**Background**

A group of public water utilities is buying inspection robots by tender. Their gearless arm joints need a frameless outer-rotor torque motor: a loose stator and a loose rotor, which the joint's own shaft, bearings and housing hold in line. The utilities keep their robots for many years and repair them in their own workshops.

**Goals**

- 0.7 N m continuously at 2,500 rpm from a 24 V drive, about 183 W at the shaft.
- 2.0 N m for 10 s, for starting and holding a load.
- Smooth creeping when an operator guides the arm.
- Rotor angle within one electrical cycle from switch-on, and the winding's temperature, both reported to the drive. The joint has its own output encoder, and the drive's software can be adapted.
- Either half replaceable without the other.
- 2,000 kits a year at a price near €150.

**Constraints**

- At most 82 mm in diameter, 38 mm between the two mounting faces, and 450 g.
- Fixed wall: six M2.5 screws and two 2.5 mm pins on a 36 mm circle, the pins opposite each other and midway between screws. A 20 x 32 x 7 mm bearing sits in the stator at this end, and a 20 mm shaft passes through.
- Moving carrier, at the opposite end: six M2.5 screws on a 67 mm circle and a 62 g6 spigot. Spigot and screws reach at most 4 mm into the rotor.
- Air from -20 to 40 °C, in a closed, dry joint. The fixed wall sheds heat at 2 K/W.
- The winding must pass a 500 V test to the stator's metal.
- We are a small motor maker with machining, winding, resin and assembly shops. Regular suppliers cover castings, forgings, mouldings, sheet metal, pressings, sintered parts, grinding, plating, magnets and electronics.

## Design

**Torque inside 38 mm**

The interfaces settle the arrangement: the wall takes the stator on a 36 mm circle, and the carrier takes the rotor on a 67 mm circle at the other end. What remains is how to share the torque between diameter and length. Torque goes with the gap diameter squared times the stack length. I take a stator of 61 mm with a 15 mm stack. A 50 mm stator would need 15 x (61/50)² = 22.3 mm of stack, which stretches the distance between the mounting faces from 34.3 to about 41.6 mm. That fails the 38 mm limit, so the motor is wide and short.

Next comes the pole count. With few poles, each sends more flux round the rotor's steel ring. With 26 magnets 5.8 mm wide at about 1.0 T, the ring carries 5.8 x 1.0 / 2 per mm of length, which is 1.4 T in a wall of 2.05 mm. Fourteen poles would need a wall of about 3.8 mm for the same flux density. That adds some 69 g to a 400 g kit and breaks the 450 g limit. Twenty-eight poles on 24 teeth would also give a thin ring, but they cog 168 times a turn. Twenty-six poles cog 312 times, in smaller steps, which suits an arm that must creep. So it is 24 teeth and 26 poles. Each phase has two opposite groups of four neighbouring coils, with a winding factor of 0.95.

**Turns, volts and heat**

A 24 V bridge gives 24/√3 = 13.9 V peak per phase. Six turns a tooth make 48 in series. With a gap fundamental of 1.0 T the constant is 48 x 0.95 x 1.0 x 0.061 x 0.015 = 0.042 V s/rad. At 2,500 rpm that is 11.0 V, and warm copper takes another 0.8 V. I estimate 12 V with inductance included. A seventh turn would lift the back-EMF alone to 12.8 V and leave almost nothing for the rest.

Torque is 1.5 x 0.0417 = about 0.062 N m per ampere of peak current. The rated point therefore needs about 8.2 A rms with warm magnets, and the peak about 24 A rms. A phase is a little over 2.2 m of 1.0 mm copper, 0.05 ohm cold and 0.066 ohm hot, so the copper loses 3 x 8.2² x 0.066 = 13 W.

The electrical frequency is 13 x 2,500/60 = 542 Hz, so the sheet's thickness matters. A 0.2 mm sheet would run cooler but needs 75 sheets a stack. I take 0.35 mm M270-35A, 43 sheets, because of the price. I estimate its loss at 8 W. The wall then sits at 40 + 21 x 2 = 82 °C and the winding near 100 °C, which is acceptable for the motor, whose cut-out is at 120 °C. It would burn a hand that guides the arm, so before release the joint needs a vented guard over the wall, tested to keep the 2 K/W.

In a 10 s peak the copper could warm by 50 K, and one phase by twice that in a standstill hold. From 100 °C that makes 150 to 200 °C, and a plain 120 °C cut-out would trip on the way. So the drive follows each phase's temperature from its current. A peak that starts with all three phases at 100 °C or below may run its 10 s past 120 °C, and the winding then cools at rated current or less. The time allowed for cooling is to be set by test; after it, and in all other running, the cut-out stays at 120 °C. Such a peak leaves about 1.2 kJ in a stator of about 120 J/K. That is 10 K once it has spread, so the rotor stays below 115 °C.

The wire has class 200 enamel, and the slot coat and resin are class H, for seconds at 200 °C. The solder is tin-antimony, which melts from about 235 °C. SAC305 melts from 217 °C, only 17 K above the hottest copper.

At 86,000 sheets a year a progressive die pays. The sheets come with bonding varnish, and the bonded stack gets a 0.15 mm epoxy powder coat on its ends and in its slots. That leaves 1.4 mm of slot mouth for a wire of 1.1 mm over its enamel.

**A stator that is also a bearing seat**

The core sits on a turned hub of 6061-T6. The hub carries the screws and pins, seats the bearing in a 32 H7 mouth 7.5 mm deep, and takes the heat to the wall. Its 30 mm bore leaves 5 mm all round the shaft. The screw circle runs through a 4 mm wall, so only 0.75 mm of metal stands between a thread and the bearing seat. The given circle and bearing force that. Whether the seat stays round and whole with the screws tight and the pins pressed in has to be worked out before release.

Each phase is one wire, wound by flyer from root to crown. Near the root two finished coils stand only 0.3 mm apart, so no wire could be laid there later. Alumina-filled epoxy is poured under vacuum to fill the slots and cover the ends. The mould shuts on the lacquered tooth faces, so resin and teeth share one 61 mm diameter.

**Angle without a second magnet ring**

A separate sensor ring would be one more magnet to buy and fit. Instead the drive magnets are 20 mm long and overhang the stack by 2.5 mm at each end. A three-axis Hall sensor on an FR4 ring board, glued on the resin, reads their stray field. I estimate 8 to 9 mT there. The reading is absolute within one pole pair, which is what the drive needs.

The cost of this is that the coils' own field shifts the angle, by my estimate 11 electrical degrees at rated current and 35 at the peak. Uncorrected, 35 degrees loses 1 - cos 35° = 18% of the torque, so the drive must work out the shift from its phase currents and subtract it.

The board also joins the star point and brings out the thermistor. No cable leaves the kit: the host solders three phase wires to the board, with tin-antimony like the kit's own joints, and plugs in the signals. Tin-lead melts at 183 °C and could let go in a peak from warm. The rotor's open rim stays 5.3 mm from the wall, which leaves a way out for them.

**Holding steel in aluminium at both temperatures**

The rotor needs steel behind the magnets and threads on a 67 mm circle. Those threads reach a radius of 34.75 mm, so a plain steel cup of 70.1 mm would leave 0.3 mm outside them. The whole 74 mm shape in steel weighs about 61 g more and breaks the mass limit. I therefore shrink a mild steel sleeve into a shell of 6061-T6. Both are turned from tube, with no tooling to pay off over 2,000 kits.

The interference is 0.09 to 0.15 mm. The drive cuts out at 120 °C on the winding, and I expect the rotor to reach 115 °C by then. There the aluminium outgrows the steel by 11.5e-6 x 95 x 70 = 0.077 mm. The loosest pair keeps 0.013 mm, roughly 0.5 MPa, which holds about 9 N m against the 2.0 N m peak. Turning marks flatten in the fit and take part of that 0.013 mm, so the roughness of both faces has still to be set. At -20 °C the tightest pair stresses the shell to about 150 MPa. I estimate up to 214 MPa in both rings where the sleeve ends, against yields of 240 and 235 MPa. That margin is thin, 9% for the steel, and rests on an estimate.

Two aluminium combs space the magnets. The magnets are bought N42SH arcs, 2 mm thick, with a 0.45 mm air gap to the stator.

**Putting it together**

1. Bond and coat the core, glue it on the hub, wind W, V and U, tack the thermistor to a coil, and test.
2. Pot, test again, then thread the board over the eight leads and solder.
3. Glue the combs into the sleeve and drop it into the shell, heated to 170 °C. The magnets go in one by one when the shell is cold, so neither they nor their glue see that heat.
4. Spin the pair on a fixture to check back-EMF and sensor.

In the joint, the rotor comes on from behind, open end first, on a guided jig, because the magnets pull hard. The host sets the faces 34.3 ± 0.5 mm apart. To change a half, the workshop uses the same jig. A new stator also means three solder joints and refitting the bearing.

**Against the brief**

- 0.7 N m at 2,500 rpm on 24 V: holds on paper with about 12 of 13.9 V; to be tested, with the winding's temperature.
- 2.0 N m for 10 s: not shown even from cold. The magnets alone put 5.8 x 1.0 / 3.2 = 1.8 T in the teeth, so the torque at 24 A rms must be worked out with saturation, then tested at low speed. Not met from warm: the drive's rule and the winding's materials allow a peak that starts at 100 °C, but the board's parts are not yet chosen for its heat. The drive's rule is to be tested, and so are enamel, slot coat, resin and solder at the 150 to 200 °C they reach. A cut-out also drops the load: not met until the joint has a brake that closes when the current goes. It must hold more than 2.0 N m, and its size and place have to be worked out with the buyer.
- Smooth creeping: to be tested. Guiding the arm by hand beside a wall at 82 °C: not met until the joint has its guard. The guard's shape and vents have to be worked out from the wall, which the brief doesn't draw.
- Angle and temperature signals: provided; accuracy to be tested with the drive's correction.
- Separate replacement: met, with the jig and soldering.
- Diameter: met, 74 of 82 mm. Length: met, 34.3 of 38 mm, or 34.8 at the setting limit.
- Mass: about 400 g by calculation; to be weighed.
- Wall, bearing, shaft and carrier interfaces: met in size, with the given circles, the hub's bores above and 62 H7 for the spigot. At 4 mm deep the spigot stays 1.3 mm from the resin, or 0.8 at the setting limit, and the screws 0.2 mm from the shell's shoulder. The brief gives no bearing load, so one must be agreed for the thin hub wall.
- Cold and heat: the shrink fit isn't shown yet. Its hot grip with the roughness, and its cold stress at the sleeve's ends, must be calculated before release; to be tested at -20 and 115 °C. The board's socket is a 105 °C part and exceeds that in overloads near the cut-out. A peak from warm heats the board further, and even 125 °C parts may not do, so all its parts and the host's plug must be chosen before release for the temperature measured there in such a peak.
- 500 V: to be tested on every stator.
- €150: not costed; parts and shop time at 2,000 kits a year still have to be added up. The 0.35 mm sheet, the shared magnets and the turned tube serve it.

The model does not yet include the changes needed before release: it still lacks the vented guard, the brake, the roughness of the shrink fit's two faces, and the board parts and host's plug chosen for a peak from warm.

design.py (build123d, millimetres) builds the pieces and their assembly, and ends with product, the parts list, where each made piece names the folder of its shop programs. Its other words: bodies: what moves as one, the first standing still; joins: how the copies of a body hold; joints: a tree, each at 0 in the pose drawn; order: each copy with the way it comes from, and how far; show: about six seconds of the product at work; stands: false if it is held, hung or bolted down; mounted: what a wall, door or bench holds; hosted: borne by the machine named in part_of; part_of: the larger machine; in_place: wound, tied or threaded where it sits; yearly: how many are made in a year; spec: the ratings, loads, sizes and flows of such a product; drives: what moves each axis; tolerances: datums, sizes and fits that matter, by piece.

FILE: design.py
"""Frameless outer-rotor torque motor, 70 class: 24 teeth, 26 poles, 15 mm stack.

Stator pieces are built about z, with z = 0 on the stack's front face, +z toward the board and tooth 0 on +x.
Rotor pieces are built about z too, +z toward the flange.
"""
import math

from build123d import *


# Core
TEETH = 24
TOOTH_PITCH = 360 / TEETH
STATOR_D = 61
SHEET, SHEETS = 0.35, 43
STACK = SHEET * SHEETS  # pressed and bonded to within 0.3 of this, with a sheet more or less as gauge and varnish ask
LACQUER_T = 0.05  # anti-rust film on the bare ends of the teeth
CORE_D = STATOR_D - 2 * LACQUER_T
SLOT_MOUTH = 1.7  # between two crowns, with parallel sides
CROWN_W = CORE_D * math.sin(math.radians(TOOTH_PITCH / 2) - math.asin(SLOT_MOUTH / CORE_D))
CROWN_X = 29.5  # underside of a tooth's crown
TOOTH_W, FLOOR_CENTRE, SLOT_R = 3.2, 23, 0.3
FLOOR_R = FLOOR_CENTRE * math.sin(math.radians(TOOTH_PITCH / 2)) - TOOTH_W / 2  # a slot's floor is round
CORE_BORE = 38
KEY_W, KEY_X = 2.9, 18.2  # the tab that clocks each sheet on the hub

# Hub
HUB_D, HUB_FRONT = 40, 9.8
SEAT_L = 16  # takes the longest stack ahead of its lead-in
HUB_L = HUB_FRONT + SEAT_L
MOUTH_D, MOUTH_L = 32, 7.5  # H7, sized for a 6804 bearing (20 x 32 x 7)
HUB_BORE = 30
SEAT_D = CORE_BORE - 0.08  # bond line under the core
EDGE, LEAD_IN = 0.3, 0.5
BORE_LEAD_IN = 2  # at the back
KEYWAY_W, KEYWAY_X = 3, 18
HUB_PCD, HUB_SCREWS, DOWELS = 36, 6, 2
DOWEL_ANGLE = 12
HUB_SCREW_ANGLE = DOWEL_ANGLE + 180 / HUB_SCREWS
HUB_THREAD, HUB_PITCH = 2.5, 0.45  # ISO metric M2.5
HUB_THREAD_L, HUB_DRILL_L = 5, 6.2
DOWEL_D = 2.5  # H7, for ISO 2338 pins
DOWEL_L, DOWEL_DRILL_D = 5, 2.4
HUB_SINK_D = 2.7

# Insulation
COAT_T, COAT_BORE = 0.15, 40.4  # epoxy powder on both ends of the stack and all round each slot; bore and shoulder are masked
TAPE_T, TAPE_W = 0.06, 4  # between the hub and the crossovers

# Winding: one wire a phase with class 200 enamel, eight coils in series, in star
WIRE_D, WIRE_BEND_R = 1.1, 1.1
TURNS, TURN_PITCH, FIRST_TURN_X = 6, 1.15, 22.9
LEG_Y = TOOTH_W / 2 + COAT_T + WIRE_D / 2
END_TURN_R = math.hypot(LEG_Y, TURN_PITCH / 2)  # of the front turns, which step on by one pitch
LINK_Z = 3.5
JOG_L = 2.4  # the shortest run between two bends
COILS = [(0, 1), (-1, -1), (-2, 1), (-3, -1), (-12, -1), (-13, 1), (-14, -1), (-15, 1)]  # teeth from the first, hand
PHASES = {"U": (1, -1), "V": (5, 1), "W": (9, -1)}  # first tooth, hand
NEAR_LINK_Z = 3.6  # a link to the near side of the next tooth passes over its own coil's lead
FAR_LINK_R = 21.8  # one to the far side turns in here, to cross that tooth's root
LANE_R, LANE_CHORDS = 20.8, 12  # the crossovers between two groups of coils lie round the taped hub, clear of the teeth that are still bare
LANES = {"W": 1.2, "V": 2.35, "U": LINK_Z}  # their levels, in the order of winding
BEAD_D, BEAD_L, BEAD_Z, BEAD_LEAD_D = 1.2, 2.8, LINK_Z, 0.3

# Potting
POT_FRONT, POT_FRONT_EDGE = 4.5, 0.3
POT_BACK, POT_BACK_EDGE = 4.2, 1.9
POT_BACK_BORE = 44  # a cone from the hub's end, on which the mould shuts
IMPREGNATED, YOKE_ROOM_D = 0.02, 51  # the resin between a coil's wires and at the slots' floor is left out

# Board
BOARD_D, BOARD_BORE, BOARD_T = 60, 41, 0.8
BOARD_TOP = POT_FRONT + BOARD_T
PAD_R = 23.5
TERMINAL_ANGLES, STAR_ANGLES = {"U": 21, "V": 75, "W": 140}, {"U": 157, "V": 212, "W": 270}
LEAD_HOLE_D, LEAD_PROUD = 1.4, 0.6
JIG_HOLE_D, JIG_HOLE_R, JIG_HOLE_ANGLE = 3, 25, 122.5
TOOLING_D, TOOLING_R, TOOLING_ANGLES = 1.2, 28.5, (137, 313.5)
NTC_HOLE_D, NTC_HOLE_AT = 2, (23.1, 95)  # radius, angle
NTC_PADS, NTC_PAD_HOLE_D = ((25.7, 92.5), (24.4, 88.5)), 0.5
JOINT_L, JOINT_W, JOINT_H, JOINT_ROUND = 5.4, 3, 1.3, 1.2  # beads of solder
NTC_PAD_L, NTC_PAD_W, NTC_JOINT_H, NTC_JOINT_ROUND = 1.6, 0.9, 0.3, 0.25

# Rotor shell
ROTOR_D, ROTOR_L, RIM_EDGE = 74, 29, 0.4  # the plain land beside the flange is the pilot for a cupped carrier, H7 and 3 deep at most
SWELL = 0.06  # the outside is turned so much under size, as the shrink fit and the anodising swell it
SHELL_D = ROTOR_D - SWELL
FLANGE_BORE = 62  # H7, the pilot for a carrier with a g6 spigot
FLANGE_T = 2.8  # one diameter of full thread under the countersink
RELIEF_D, RELIEF_L = 70.6, 1.4  # run-out for the tap and the slots behind the flange
SHOULDER_BORE, SHOULDER_Z = 68.6, 5
SHELL_BORE, SHELL_BORE_BAND = 70, (-0.02, 0.01)
GROOVES, GROOVE_PITCH, FIRST_GROOVE, GROOVE_W, GROOVE_DEPTH = 10, 2.4, 6, 1.2, 0.9
ROTOR_PCD, ROTOR_SCREWS = 67, 6
ROTOR_THREAD, ROTOR_PITCH, ROTOR_SINK_D = 2.5, 0.45, 3.1  # ISO metric M2.5
VENT_W, VENT_ARC = 3, 31

# Magnets, their back iron and the combs that space them
POLES = 26
MAGNET_L, MAGNET_W, MAGNET_EDGE = 20, 5.8, 0.3
MAGNET_T, AIR_GAP = 2, 0.45
MAGNET_R = STATOR_D / 2 + AIR_GAP
SHRINK, IRON_BAND = 0.1, (0, 0.03)  # within both bands the shell still grips when it is as hot as the winding's cut-out
IRON_D, IRON_BORE, IRON_L = SHELL_BORE + SHRINK, 66, 22
COMB_BORE, COMB_BAND, COMB_TOOTH_L = 62.4, 1.8, 2.7
COMB_D, COLLAR_D, COLLAR_T = IRON_BORE - 0.05, SHELL_BORE - 0.2, 1
POCKET_W = MAGNET_W + 0.15
POCKET_X = math.sqrt(COMB_BORE**2 - POCKET_W**2) / 2 + EDGE  # inside this a pocket flares toward the bore, to lead its magnet in
MAGNET_Z = SHOULDER_Z + COLLAR_T + IRON_L / 2  # from the flange's face to the magnets' middle

RATED_TORQUE, PEAK_TORQUE, RATED_RPM = 0.7, 2.0, 2500

# In the host the rotor goes on open end first, from behind: its flange is at the far end from the hub's face, the board and the leads.
# The two mounting faces then lie 34.3 apart and back to back, the open rim 5.3 clear of the hub's wall, the flange 2.5 behind the resin.
# The carrier is screwed on beforehand; its spigot and screws reach 4 into the rotor at most, and its shaft runs in the hub's bearing seat.
MOUNTING_SPAN = HUB_FRONT + STACK / 2 + MAGNET_Z  # from the hub's face to the flange's face, within 0.5

AXIS_Z = ROTOR_D / 2
ROTOR_Y = 68
STATOR_TURN, ROTOR_TURN, MAGNET_TURN = 10, 12, 5
TEST_TRAVEL = ROTOR_Y + MAGNET_Z - (HUB_FRONT + STACK / 2)  # on the spin-test fixture, until the magnets are centred on the stack

OUTWARD = (Align.MIN, Align.CENTER)
ON_BASE = (Align.CENTER, Align.CENTER, Align.MIN)
FROM_TOP = (Align.CENTER, Align.CENTER, Align.MAX)


def polar(radius, angle, z=0):
    return Vector(radius, 0, z).rotate(Axis.Z, angle)


def turned(profile):
    """The half section of a turned piece, from (diameter, z) corners."""
    with BuildSketch(Plane.XZ) as section:
        Polygon(*[(d / 2, z) for d, z in profile], align=None)
    return section.sketch


def hub_profile():
    step = HUB_FRONT - MOUTH_L
    return [(MOUTH_D + 2 * EDGE, HUB_FRONT), (HUB_D - 2 * EDGE, HUB_FRONT), (HUB_D, HUB_FRONT - EDGE), (HUB_D, 0),
            (SEAT_D, 0), (SEAT_D, LEAD_IN - SEAT_L), (SEAT_D - 2 * LEAD_IN, -SEAT_L),
            (HUB_BORE + 2 * BORE_LEAD_IN, -SEAT_L), (HUB_BORE, BORE_LEAD_IN - SEAT_L),
            (HUB_BORE, step - EDGE), (HUB_BORE + 2 * EDGE, step), (MOUTH_D, step), (MOUTH_D, HUB_FRONT - EDGE)]


def make_hub():
    with BuildPart() as hub:
        revolve(turned(hub_profile()), Axis.Z)
        with BuildSketch(Plane.YZ.offset(KEYWAY_X)):
            with Locations((0, -SEAT_L / 2)):
                SlotCenterToCenter(SEAT_L, KEYWAY_W, rotation=90)
        extrude(amount=HUB_D / 2, mode=Mode.SUBTRACT)
        with Locations((0, 0, HUB_FRONT)):
            with PolarLocations(HUB_PCD / 2, HUB_SCREWS, HUB_SCREW_ANGLE):
                CounterSinkHole(HUB_THREAD / 2, HUB_SINK_D / 2, HUB_THREAD_L, 90)
                Hole((HUB_THREAD - HUB_PITCH) / 2, HUB_DRILL_L)
            with PolarLocations(HUB_PCD / 2, DOWELS, DOWEL_ANGLE):
                CounterSinkHole(DOWEL_D / 2, HUB_SINK_D / 2, DOWEL_L, 90)
                Hole(DOWEL_DRILL_D / 2, HUB_DRILL_L)
    return hub.part


def flank(x, y):
    """A place beside the slot that is centred on +x: x along the tooth on its left, y out from that tooth's middle."""
    return Vector(x, -y).rotate(Axis.Z, TOOTH_PITCH / 2)


def mouth_corner(x, coat=0):
    """Where a slot's mouth meets the line across the tooth at x."""
    half = math.radians(TOOTH_PITCH / 2)
    return x, (x * math.sin(half) - SLOT_MOUTH / 2 + coat) / math.cos(half)


def slot_outline(coat=0):
    """A slot, bare or inside its coat: round floor, flanks, the crowns' undersides and the mouth."""
    corners = [(FLOOR_CENTRE * math.cos(math.radians(TOOTH_PITCH / 2)), TOOTH_W / 2 + coat), (CROWN_X - coat, TOOTH_W / 2 + coat),
               mouth_corner(CROWN_X - coat, coat), mouth_corner(STATOR_D / 2 + 1, coat)]
    side = [flank(*corner) for corner in corners]
    other = [Vector(point.X, -point.Y) for point in side]
    with BuildSketch() as slot:
        with BuildLine():
            ThreePointArc(other[0], (FLOOR_CENTRE - FLOOR_R + coat, 0), side[0])
            Polyline(*side, *other[::-1])
        make_face()
        for k, radius in ((1, SLOT_R - coat), (2, SLOT_R + coat)):
            fillet([slot.vertices().sort_by_distance(point)[0] for point in (side[k], other[k])], radius)
    return slot.sketch


def toothed_disc(diameter, coat=0):
    slot = slot_outline(coat)
    with BuildSketch() as disc:
        Circle(diameter / 2)
        with PolarLocations(0, TEETH, TOOTH_PITCH / 2):
            add(slot, mode=Mode.SUBTRACT)
    return disc.sketch


def make_lamination():
    disc = toothed_disc(CORE_D)
    with BuildPart() as lamination:
        with BuildSketch():
            add(disc)
            Circle(CORE_BORE / 2, mode=Mode.SUBTRACT)
            with Locations((KEY_X, 0)):
                RectangleRounded(HUB_D / 2 - KEY_X, KEY_W, SLOT_R, align=OUTWARD)
        extrude(amount=SHEET)
    return lamination.part


def make_tooth_lacquer():
    with BuildPart() as film:
        with BuildSketch():
            Circle(STATOR_D / 2)
            Circle(CORE_D / 2, mode=Mode.SUBTRACT)
            Rectangle(STATOR_D, CROWN_W, align=OUTWARD, mode=Mode.INTERSECT)
        extrude(amount=-STACK)
    return film.part


def make_core_coat():
    """One closed skin between steel and wire; it ends flush with the tooth faces."""
    coated, bare = toothed_disc(STATOR_D, COAT_T), toothed_disc(STATOR_D + 1)
    with BuildPart() as coat:
        with BuildSketch(Plane.XY.offset(COAT_T)):
            add(coated)
            Circle(COAT_BORE / 2, mode=Mode.SUBTRACT)
        extrude(amount=-STACK - 2 * COAT_T)
        with BuildSketch():
            add(bare)
        extrude(amount=-STACK, mode=Mode.SUBTRACT)
    return coat.part


def make_hub_tape():
    with BuildPart() as tape:
        Cylinder(HUB_D / 2 + TAPE_T, TAPE_W, align=ON_BASE)
        Hole(HUB_D / 2)
    return tape.part


def at_level(point, z):
    return Vector(point.X, point.Y, z)


def coil_places():
    """Every coil is wound from the root to the crown: low in a slot, no wire passes between two finished turns."""
    return [FIRST_TURN_X + k * TURN_PITCH for k in range(TURNS)]


def coil_legs(tooth, hand):
    """Where one coil's twelve legs cross the stack's front face, in the order of winding: down one side, up the other."""
    return [Vector(x, side * LEG_Y).rotate(Axis.Z, tooth * TOOTH_PITCH) for x in coil_places() for side in (hand, -hand)]


def end_turns(legs):
    """The half circles from leg to leg, in turn behind and in front of the stack; a bend is (start, middle, end)."""
    bends = []
    for k, (leg, following) in enumerate(zip(legs, legs[1:])):
        z, way = (0, 1) if k % 2 else (-STACK, -1)
        crest = at_level((leg + following) / 2, z + way * (following - leg).length / 2)
        bends.append((at_level(leg, z), crest, at_level(following, z)))
    return bends


def corner_bends(corners):
    """The bend at each inner corner of a free run of wire."""
    bends = []
    for before, corner, after in zip(corners, corners[1:], corners[2:]):
        way_in, way_out = (corner - before).normalized(), (after - corner).normalized()
        half = math.radians(way_in.get_angle(way_out)) / 2
        middle = corner + (way_out - way_in).normalized() * WIRE_BEND_R * (1 / math.cos(half) - 1)
        bends.append((corner - way_in * WIRE_BEND_R * math.tan(half), middle, corner + way_out * WIRE_BEND_R * math.tan(half)))
    return bends


def link(start, end, slot_angle, hand):
    """From a finished coil's crown over its end turns to the root of its neighbour, and across that root if the neighbour begins on its far side."""
    way = [polar(FAR_LINK_R, slot_angle, END_TURN_R), at_level(end, END_TURN_R)] if hand > 0 else [at_level(end, NEAR_LINK_Z)]
    return [start, at_level(start, LINK_Z), *way, end]


def crossover(start, end, slot_angle, level):
    """From one group's last crown over that coil to the hub, and clockwise round it to the opposite group."""
    step = (slot_angle - math.degrees(math.atan2(end.Y, end.X))) % 360 / LANE_CHORDS
    lane = [polar(LANE_R, slot_angle - k * step, level if k else LINK_Z) for k in range(LANE_CHORDS + 1)]
    return [start, at_level(start, LINK_Z), *lane, at_level(end, level), end]


def lead(leg, angle):
    """From a coil's leg across to its pad, and up through the board; a short step is taken on a slant."""
    slant = math.sqrt(max(JOG_L**2 - (polar(PAD_R, angle) - leg).length ** 2, 0))
    return [leg, at_level(leg, LINK_Z - slant), polar(PAD_R, angle, LINK_Z), polar(PAD_R, angle, BOARD_TOP + LEAD_PROUD)]


def phase_layout(phase):
    """A phase's eight coils, and the nine free runs of wire before, between and after them."""
    first, hand = PHASES[phase]
    coils = [coil_legs(first + tooth, hand * way) for tooth, way in COILS]
    between = []
    for k, (tooth, way) in enumerate(COILS[:-1], 1):
        start, end, slot_angle = coils[k - 1][-1], coils[k][0], (first + tooth - 0.5) * TOOTH_PITCH
        between.append(crossover(start, end, slot_angle, LANES[phase]) if k == len(COILS) // 2 else link(start, end, slot_angle, hand * way))
    return coils, [lead(coils[0][0], TERMINAL_ANGLES[phase])[::-1], *between, lead(coils[-1][-1], STAR_ANGLES[phase])]


def winding_path(phase):
    """The whole wire from its terminal to the star point: start, bends, end."""
    coils, runs = phase_layout(phase)
    bends = corner_bends(runs[0])
    for coil, run in zip(coils, runs[1:]):
        bends += end_turns(coil) + corner_bends(run)
    return runs[0][0], bends, runs[-1][-1]


def bent_wire(start, bends, end):
    with BuildPart() as wire:
        with BuildLine() as path:
            for here, bend in zip([start, *(bend[-1] for bend in bends)], bends):
                Line(here, bend[0])
                ThreePointArc(*bend)
            Line(bends[-1][-1], end)
        with BuildSketch(Plane(start, z_dir=bends[0][0] - start)):
            Circle(WIRE_D / 2)
        sweep(path=path.wire(), clean=False)
    return wire.part


def make_winding_u():
    return bent_wire(*winding_path("U"))


def make_winding_v():
    return bent_wire(*winding_path("V"))


def make_winding_w():
    return bent_wire(*winding_path("W"))


def make_thermistor():
    """It is tacked to a coil's end turns with a drop of epoxy, under its two pads."""
    ends = [polar(*pad, BEAD_Z) for pad in NTC_PADS]
    with BuildPart() as thermistor:
        with Locations(Plane((ends[0] + ends[1]) / 2, z_dir=ends[1] - ends[0])):
            Cylinder(BEAD_D / 2, BEAD_L)
        with Locations(*ends):
            Cylinder(BEAD_LEAD_D / 2, BOARD_TOP - BEAD_Z, align=ON_BASE)
    return thermistor.part


def potted_rooms():
    """What stands in the resin: yoke, wound teeth, crowns, the free runs of wire and the thermistor."""
    skin = WIRE_D / 2 + IMPREGNATED
    inner_x, outer_x = FIRST_TURN_X - skin, FIRST_TURN_X + (TURNS - 1) * TURN_PITCH + skin
    side = [mouth_corner(x, COAT_T) for x in (outer_x, STATOR_D / 2 + 1)]
    with BuildPart() as wound_tooth:
        with BuildSketch(Plane.YZ.offset(inner_x)):
            SlotOverall(STACK + 2 * (END_TURN_R + skin), 2 * (LEG_Y + skin), rotation=90)
        extrude(amount=outer_x - inner_x)
        with BuildSketch():
            Polygon(*[(x, -y) for x, y in side], *side[::-1], align=None)
        extrude(amount=STACK / 2 + COAT_T, both=True)
    with BuildPart() as core:
        with Locations((0, 0, -STACK / 2)):
            Cylinder(YOKE_ROOM_D / 2, STACK + 2 * COAT_T)
            with PolarLocations(0, TEETH):
                add(wound_tooth.part)
        Cylinder(LANE_R + skin / 2, TAPE_W, align=ON_BASE)
    runs = [run for phase in PHASES for run in phase_layout(phase)[1]]
    return [core.part, make_thermistor(), *(bent_wire(run[0], corner_bends(run), run[-1]) for run in runs)]


def potting_profile():
    back = -STACK - POT_BACK
    return [(HUB_D, POT_FRONT), (STATOR_D - 2 * POT_FRONT_EDGE, POT_FRONT), (STATOR_D, POT_FRONT - POT_FRONT_EDGE),
            (STATOR_D, back + POT_BACK_EDGE), (STATOR_D - 2 * POT_BACK_EDGE, back), (POT_BACK_BORE, back),
            (SEAT_D - 2 * LEAD_IN, -SEAT_L), (SEAT_D, LEAD_IN - SEAT_L), (SEAT_D, 0), (HUB_D, 0)]


def make_potting():
    rooms = potted_rooms()
    with BuildPart() as potting:
        revolve(turned(potting_profile()), Axis.Z)
        add(rooms, mode=Mode.SUBTRACT)
    return potting.part


def make_encoder_board():
    with BuildPart() as board:
        with BuildSketch():
            Circle(BOARD_D / 2)
            Circle(BOARD_BORE / 2, mode=Mode.SUBTRACT)
            with PolarLocations(JIG_HOLE_R, 2, JIG_HOLE_ANGLE):
                Circle(JIG_HOLE_D / 2, mode=Mode.SUBTRACT)
            with Locations(*[polar(TOOLING_R, angle) for angle in TOOLING_ANGLES]):
                Circle(TOOLING_D / 2, mode=Mode.SUBTRACT)
            with Locations(polar(*NTC_HOLE_AT)):
                Circle(NTC_HOLE_D / 2, mode=Mode.SUBTRACT)
            with Locations(*[polar(*pad) for pad in NTC_PADS]):
                Circle(NTC_PAD_HOLE_D / 2, mode=Mode.SUBTRACT)
            with Locations(*[polar(PAD_R, angle) for angle in (*TERMINAL_ANGLES.values(), *STAR_ANGLES.values())]):
                Circle(LEAD_HOLE_D / 2, mode=Mode.SUBTRACT)
        extrude(amount=BOARD_T)
    return board.part


def solder_bead(length):
    """It covers a pad and the wire's end, and fills the upper half of the plated hole."""
    with BuildPart() as bead:
        with BuildSketch():
            if length > JOINT_W:
                SlotOverall(length, JOINT_W, rotation=90)
            else:
                Circle(JOINT_W / 2)
        extrude(amount=JOINT_H)
        fillet(bead.edges().group_by(Axis.Z)[-1], JOINT_ROUND)
        Cylinder(LEAD_HOLE_D / 2, BOARD_T / 2, align=FROM_TOP)
        with Locations((0, 0, LEAD_PROUD)):
            Cylinder(WIRE_D / 2, BOARD_T + LEAD_PROUD, align=FROM_TOP, mode=Mode.SUBTRACT)
    return bead.part


def make_terminal_joint():
    return solder_bead(JOINT_L)


def make_star_joint():
    return solder_bead(JOINT_W)


def make_thermistor_joint():
    with BuildPart() as bead:
        with BuildSketch():
            SlotOverall(NTC_PAD_L, NTC_PAD_W)
        extrude(amount=NTC_JOINT_H)
        fillet(bead.edges().group_by(Axis.Z)[-1], NTC_JOINT_ROUND)
    return bead.part


def make_rotor_shell():
    """z = 0 is the flange's face."""
    relief_end = -FLANGE_T - RELIEF_L
    with BuildPart() as shell:
        revolve(turned([
            (FLANGE_BORE + 2 * EDGE, 0), (SHELL_D - 2 * RIM_EDGE, 0), (SHELL_D, -RIM_EDGE),
            (SHELL_D, EDGE - ROTOR_L), (SHELL_D - 2 * EDGE, -ROTOR_L),
            (SHELL_BORE + 2 * EDGE, -ROTOR_L), (SHELL_BORE, EDGE - ROTOR_L), (SHELL_BORE, -SHOULDER_Z),
            (SHOULDER_BORE, -SHOULDER_Z), (SHOULDER_BORE, relief_end), (RELIEF_D, relief_end), (RELIEF_D, -FLANGE_T),
            (FLANGE_BORE + 2 * LEAD_IN, -FLANGE_T), (FLANGE_BORE, LEAD_IN - FLANGE_T), (FLANGE_BORE, -EDGE),
        ]), Axis.Z)
        with BuildSketch(Plane.XZ):
            with Locations(*[(ROTOR_D / 2, -FIRST_GROOVE - k * GROOVE_PITCH) for k in range(GROOVES)]):
                Rectangle(2 * GROOVE_DEPTH, GROOVE_W)
        revolve(axis=Axis.Z, mode=Mode.SUBTRACT)
        with BuildSketch():
            with PolarLocations(0, ROTOR_SCREWS, 180 / ROTOR_SCREWS):
                SlotArc(Edge.make_circle(ROTOR_PCD / 2, start_angle=-VENT_ARC / 2, end_angle=VENT_ARC / 2), VENT_W)
        extrude(amount=-FLANGE_T, mode=Mode.SUBTRACT)
        with PolarLocations(ROTOR_PCD / 2, ROTOR_SCREWS):
            CounterSinkHole(ROTOR_THREAD / 2, ROTOR_SINK_D / 2, FLANGE_T, 90)
    return shell.part


def make_back_iron():
    with BuildPart() as iron:
        Cylinder(IRON_D / 2, IRON_L)
        Hole(IRON_BORE / 2)
        chamfer(iron.edges().filter_by(GeomType.CIRCLE), EDGE)
    return iron.part


def make_magnet_comb():
    """z = 0 is the collar's outer face; the teeth point to +z."""
    top = COMB_BAND + COMB_TOOTH_L
    side = [(POCKET_X - 2 * EDGE, POCKET_W / 2 + 2 * EDGE), (POCKET_X, POCKET_W / 2), (COLLAR_D / 2, POCKET_W / 2)]
    with BuildPart() as comb:
        revolve(turned([
            (COMB_BORE + 2 * LEAD_IN, 0), (COLLAR_D, 0), (COLLAR_D, COLLAR_T), (COMB_D, COLLAR_T),
            (COMB_D, top - EDGE), (COMB_D - 2 * EDGE, top), (COMB_BORE, top), (COMB_BORE, LEAD_IN),
        ]), Axis.Z)
        with BuildSketch(Plane.XY.offset(COMB_BAND)):
            with PolarLocations(0, POLES):
                Polygon(*[(x, -y) for x, y in side], *side[::-1], align=None)
        extrude(amount=COMB_TOOTH_L, mode=Mode.SUBTRACT)
    return comb.part


def make_magnet():
    """An arc segment with parallel sides and tumbled edges, on +x of the rotor's axis."""
    with BuildPart() as magnet:
        with BuildSketch():
            Circle(MAGNET_R + MAGNET_T)
            Circle(MAGNET_R, mode=Mode.SUBTRACT)
            Rectangle(ROTOR_D, MAGNET_W, align=OUTWARD, mode=Mode.INTERSECT)
        extrude(amount=MAGNET_L / 2, both=True)
        fillet(magnet.edges(), MAGNET_EDGE)
    return magnet.part


if __name__ == "__main__":
    stator = Location((0, HUB_FRONT, AXIS_Z), (90, 0, STATOR_TURN))
    rotor = Location((0, ROTOR_Y, AXIS_Z), (90, 0, ROTOR_TURN))
    poles = rotor * Location((0, 0, -MAGNET_Z), MAGNET_TURN)
    terminal_joint, star_joint, thermistor_joint = make_terminal_joint(), make_star_joint(), make_thermistor_joint()
    lamination, lacquer, comb, magnet = make_lamination(), make_tooth_lacquer(), make_magnet_comb(), make_magnet()
    comb_z = IRON_L / 2 + COLLAR_T
    assembly = Compound(children=[
        stator * make_hub(),  # Hub-1
        *[stator * Pos(Z=-(k + 1) * SHEET) * lamination for k in range(SHEETS)],  # Lamination
        stator * make_hub_tape(),  # Hub tape-1
        stator * make_core_coat(),  # Core coat-1
        stator * make_winding_u(),  # Winding U-1
        stator * make_winding_v(),  # Winding V-1
        stator * make_winding_w(),  # Winding W-1
        stator * make_thermistor(),  # Thermistor-1
        stator * make_potting(),  # Potting-1
        *[stator * Rot(Z=k * TOOTH_PITCH) * lacquer for k in range(TEETH)],  # Tooth lacquer
        stator * Pos(Z=POT_FRONT) * make_encoder_board(),  # Encoder board-1
        *[stator * Location(polar(PAD_R, a, BOARD_TOP), a) * terminal_joint for a in TERMINAL_ANGLES.values()],  # Terminal joint
        *[stator * Location(polar(PAD_R, a, BOARD_TOP), a) * star_joint for a in STAR_ANGLES.values()],  # Star joint
        *[stator * Location(polar(r, a, BOARD_TOP), a) * thermistor_joint for r, a in NTC_PADS],  # Thermistor joint
        rotor * make_rotor_shell(),  # Rotor shell-1
        poles * make_back_iron(),  # Back iron-1
        poles * Location((0, 0, comb_z), (180, 0, 0)) * comb,  # Magnet comb-1
        poles * Pos(Z=-comb_z) * comb,  # Magnet comb-2
        *[poles * Rot(Z=k * 360 / POLES) * magnet for k in range(0, POLES, 2)],  # North magnet
        *[poles * Rot(Z=k * 360 / POLES) * magnet for k in range(1, POLES, 2)],  # South magnet
    ])


def copies(name, count):
    return [f"{name}-{k + 1}" for k in range(count)]


LAMINATIONS, LACQUER = copies("Lamination", SHEETS), copies("Tooth lacquer", TEETH)
WINDINGS = [f"Winding {phase}-1" for phase in PHASES]
TERMINAL_JOINTS, STAR_JOINTS = copies("Terminal joint", len(PHASES)), copies("Star joint", len(PHASES))
NTC_JOINTS = copies("Thermistor joint", len(NTC_PADS))
SOLDER = TERMINAL_JOINTS + STAR_JOINTS + NTC_JOINTS
MAGNETS = [name for pair in zip(copies("North magnet", POLES // 2), copies("South magnet", POLES // 2)) for name in pair]
FRONT, BACK = [0, -1, 0], [0, 1, 0]


def magnet_way(pole):
    """From its two pockets straight toward the axis, and out through the open end."""
    inward = polar(-2 * MAGNET_T, ROTOR_TURN + MAGNET_TURN + pole * 360 / POLES)
    return [[inward.X, 0, inward.Y], [0, ROTOR_L, 0]]


# Electrics. No lead comes with the kit: the host's drive is soldered to the terminal joints, with Sn95Sb5 as well, and plugged into J1.
#   U, V, W  24 V bridge of the host's drive, 8.2 A rms rated, 24 A rms for 10 s: terminal joint, 48 turns, star joint, star track
#   +5V      host's drive, 5 mA: J1.8 to the regulator U2, back by J1.7
#   +3V3     U2, 4 mA: the three-axis Hall sensor U1 (range 25 mT), which answers by SPI on J1.3 to J1.6
#   NTC      the drive's pull-up on J1.1: the thermistor on the end turns, back by J1.2
# The magnets' ends give U1 a sine round the rim and a cosine along the radius, each 8 to 9 mT: an angle that is absolute within one pole pair.
# Fuse, current limit, stop circuit, brake and bearings are the host's.
# A phase has 0.05 ohm and 0.042 V s/rad: 0.062 N m for each ampere of peak current, and about 3200 rpm unloaded on 24 V.
# At the rated point the warm copper loses 13 W and the iron 8 W. They leave through the core and the hub's face: on a wall
# of 2 K/W in air of 40 C the winding reaches 100 C. The drive cuts out at 120 C on the thermistor; the rotor may reach 115 C.
# Only a 10 s peak that starts with every phase at 100 C or below may run past the cut-out: the copper then reaches 150 to 200 C.
# The board runs within a few degrees of the winding: its socket and the host's plug are of the 105 C grade, its capacitors X7R.
product = {
    "name": "Frameless outer-rotor torque motor, 70 class",
    "yearly": 2000,
    "part_of": "robot joint, whose bearings carry the rotor",
    "pieces": {
        "Hub": {"folder": "hub", "material": "aluminium 6061-T6", "finish": "aluminium"},
        "Lamination": {"folder": "lamination", "material": "electrical steel M270-35A", "finish": "steel"},
        "Hub tape": {"bought": "polyimide adhesive tape 4 x 0.06", "material": "polyimide", "finish": "#c8821e plastic", "grams": 0.04},
        "Winding U": {"folder": "winding_u", "material": "copper", "finish": "copper"},
        "Winding V": {"folder": "winding_v", "material": "copper", "finish": "copper"},
        "Winding W": {"folder": "winding_w", "material": "copper", "finish": "copper"},
        "Thermistor": {"bought": "NTC thermistor 10 k, B 3435, glass bead", "material": "glass", "finish": "#b5562a plastic", "grams": 0.01},
        # Alumina-filled epoxy of class H, 1.2 W/m K, poured under vacuum at 60 C and cured at 120 C
        "Potting": {"folder": "potting", "material": "cast epoxy", "finish": "#22242a plastic"},
        "Core coat": {"bought": "epoxy slot-insulating powder, class H, black, fused resin film", "material": "resin", "finish": "#22242a plastic", "grams": 2.2},
        "Tooth lacquer": {"bought": "anti-rust stoving lacquer, resin film", "material": "resin", "finish": "#a89f74 paint", "grams": 0.005},
        "Encoder board": {"folder": "encoder_board", "material": "FR4", "finish": "#087a4b plastic"},
        "Terminal joint": {"bought": "solder Sn95Sb5, oblong bead", "material": "tin", "finish": "chrome", "grams": 0.1},
        "Star joint": {"bought": "solder Sn95Sb5, round bead", "material": "tin", "finish": "chrome", "grams": 0.05},
        "Thermistor joint": {"bought": "solder Sn95Sb5, small bead", "material": "tin", "finish": "chrome", "grams": 0.002},
        "Rotor shell": {"folder": "rotor_shell", "material": "aluminium 6061-T6", "finish": "#1b1c24 anodised"},
        "Back iron": {"folder": "back_iron", "material": "mild steel S235", "finish": "blackened steel"},
        "Magnet comb": {"folder": "magnet_comb", "material": "aluminium 6061-T6", "finish": "aluminium"},
        "North magnet": {"bought": "NdFeB arc magnet N42SH 20 x 5.8 x 2, nickel plated, north inside", "material": "NdFeB", "finish": "nickel", "grams": 1.7},
        "South magnet": {"bought": "NdFeB arc magnet N42SH 20 x 5.8 x 2, nickel plated, south inside", "material": "NdFeB", "finish": "nickel", "grams": 1.7},
    },
    "bodies": {
        "stator": ["Hub-1"],
        "rotor": ["Rotor shell-1", "Back iron-1", "Magnet comb-1", "Magnet comb-2", *MAGNETS],
    },
    "joins": [
        *[[sheet, "Hub-1", "glue"] for sheet in LAMINATIONS],
        *[[sheet, following, "glue"] for sheet, following in zip(LAMINATIONS, LAMINATIONS[1:])],
        ["Hub tape-1", "Hub-1", "glue"],
        *[["Core coat-1", sheet, "glue"] for sheet in (LAMINATIONS[0], LAMINATIONS[-1])],
        *[["Potting-1", potted, "overmould"] for potted in ("Hub-1", *WINDINGS, "Thermistor-1")],
        *[[film, LAMINATIONS[SHEETS // 2], "glue"] for film in LACQUER],  # it clings to every sheet by itself
        ["Encoder board-1", "Potting-1", "glue"],
        *[[bead, "Thermistor-1", "solder"] for bead in NTC_JOINTS],
        *[[bead, winding, "solder"] for beads in (TERMINAL_JOINTS, STAR_JOINTS) for bead, winding in zip(beads, WINDINGS)],
        *[[bead, "Encoder board-1", "solder"] for bead in SOLDER],
        ["Back iron-1", "Rotor shell-1", "press"],
        *[[piece, "Back iron-1", "glue"] for piece in ("Magnet comb-1", "Magnet comb-2", *MAGNETS)],
    ],
    # The rotor is a loose part, which a guided jig lets over the stator against the magnets' pull; it turns there without end.
    # This joint is the maker's spin test: the fixture holds the rotor by its outer land, with no carrier, and passes it on as it lies.
    # For the host it is first turned end for end (MOUNTING_SPAN), which gives the same air gap, magnet cover and sensor field;
    # that turn is made by hand and is no part of the joint, and the slide has no stops, as fixture or host set the depth
    "joints": [
        {"name": "rotor", "type": "turn-slide", "on": "stator", "moves": "rotor", "at": [0, ROTOR_Y, AXIS_Z], "axis": BACK,
         "range": {"slide": [-TEST_TRAVEL, 0]}, "hosted": True},
    ],
    "drives": [{"joint": "rotor.turn", "by": ["Winding U-1", "North magnet-1"], "rated": RATED_TORQUE, "peak": PEAK_TORQUE, "speed": RATED_RPM * 360 / 60}],
    "order": [
        {"group": "core", "steps": [
            {"put": LAMINATIONS[:1]},  # on a keyed arbor
            *[{"put": [sheet], "from": BACK, "travel": SEAT_L} for sheet in LAMINATIONS[1:]],
            {"put": ["Core coat-1"], "in_place": "poured"},  # the masked stack is dipped in a fluid bed and cured at 200 C
            {"put": LACQUER, "in_place": "poured"},  # brushed on and stoved
        ]},
        {"put": ["Hub-1"]},
        {"put": ["@core"], "from": BACK, "travel": HUB_L},
        {"put": ["Hub tape-1"], "in_place": "wound"},
        *[{"put": [f"Winding {phase}-1"], "in_place": "wound"} for phase in LANES],  # the six ends are bent to their pads afterwards
        {"put": ["Thermistor-1"], "from": FRONT, "travel": HUB_L},
        {"put": ["Potting-1"], "in_place": "poured"},  # before and after it: resistance, surge test, and 500 V from winding to hub
        {"put": ["Encoder board-1"], "from": FRONT, "travel": HUB_L},
        {"put": SOLDER, "from": FRONT, "travel": HUB_L},  # melted on from wire, once the leads are stripped
        {"group": "magnet ring", "steps": [
            {"put": ["Back iron-1"]},
            {"put": ["Magnet comb-1"], "from": FRONT, "travel": 10},
            {"put": ["Magnet comb-2"], "from": BACK, "travel": 10},  # two setting bars in opposite pockets keep the combs in line until the glue has set
        ]},
        {"group": "rotor", "steps": [
            {"put": ["Rotor shell-1"]},
            {"put": ["@magnet ring"], "from": BACK, "travel": ROTOR_L},  # it drops to the shoulder of the shell, which is heated to 170 C
            *[{"put": [magnet], "path": magnet_way(pole)} for pole, magnet in enumerate(MAGNETS)],  # one at a time, once the shell is cold
        ]},
        {"put": ["@rotor"], "from": BACK, "travel": ROTOR_L},
    ],
    "show": [
        {"move": {"rotor.slide": -TEST_TRAVEL}, "seconds": 2},
        {"move": {"rotor.turn": 450}, "seconds": 2.5},
        {"move": {"rotor.turn": 180}, "seconds": 1.5},
    ],
    "tolerances": {
        "Back iron": {"features": [{"at": [IRON_D / 2, 0, 0], "size": list(IRON_BAND)}]},
        "Rotor shell": {"features": [{"at": [SHELL_BORE / 2, 0, -MAGNET_Z], "size": list(SHELL_BORE_BAND)},
                                     {"at": [FLANGE_BORE / 2, 0, -FLANGE_T / 2], "size": "H7"},
                                     {"at": [SHELL_D / 2, 0, -FLANGE_T], "size": "h7"}]},
    },
    "stands": False,
    "mounted": ["Hub-1"],
    "spec": {"volts": 24, "watts": round(RATED_TORQUE * RATED_RPM * math.pi / 30), "grams": 400,
             "loads": [{"joint": "rotor.turn", "newton_metres": PEAK_TORQUE}],
             "mates": [["Hub-1", f"PCD {HUB_PCD}"], ["Rotor shell-1", f"PCD {ROTOR_PCD}"]]},
}
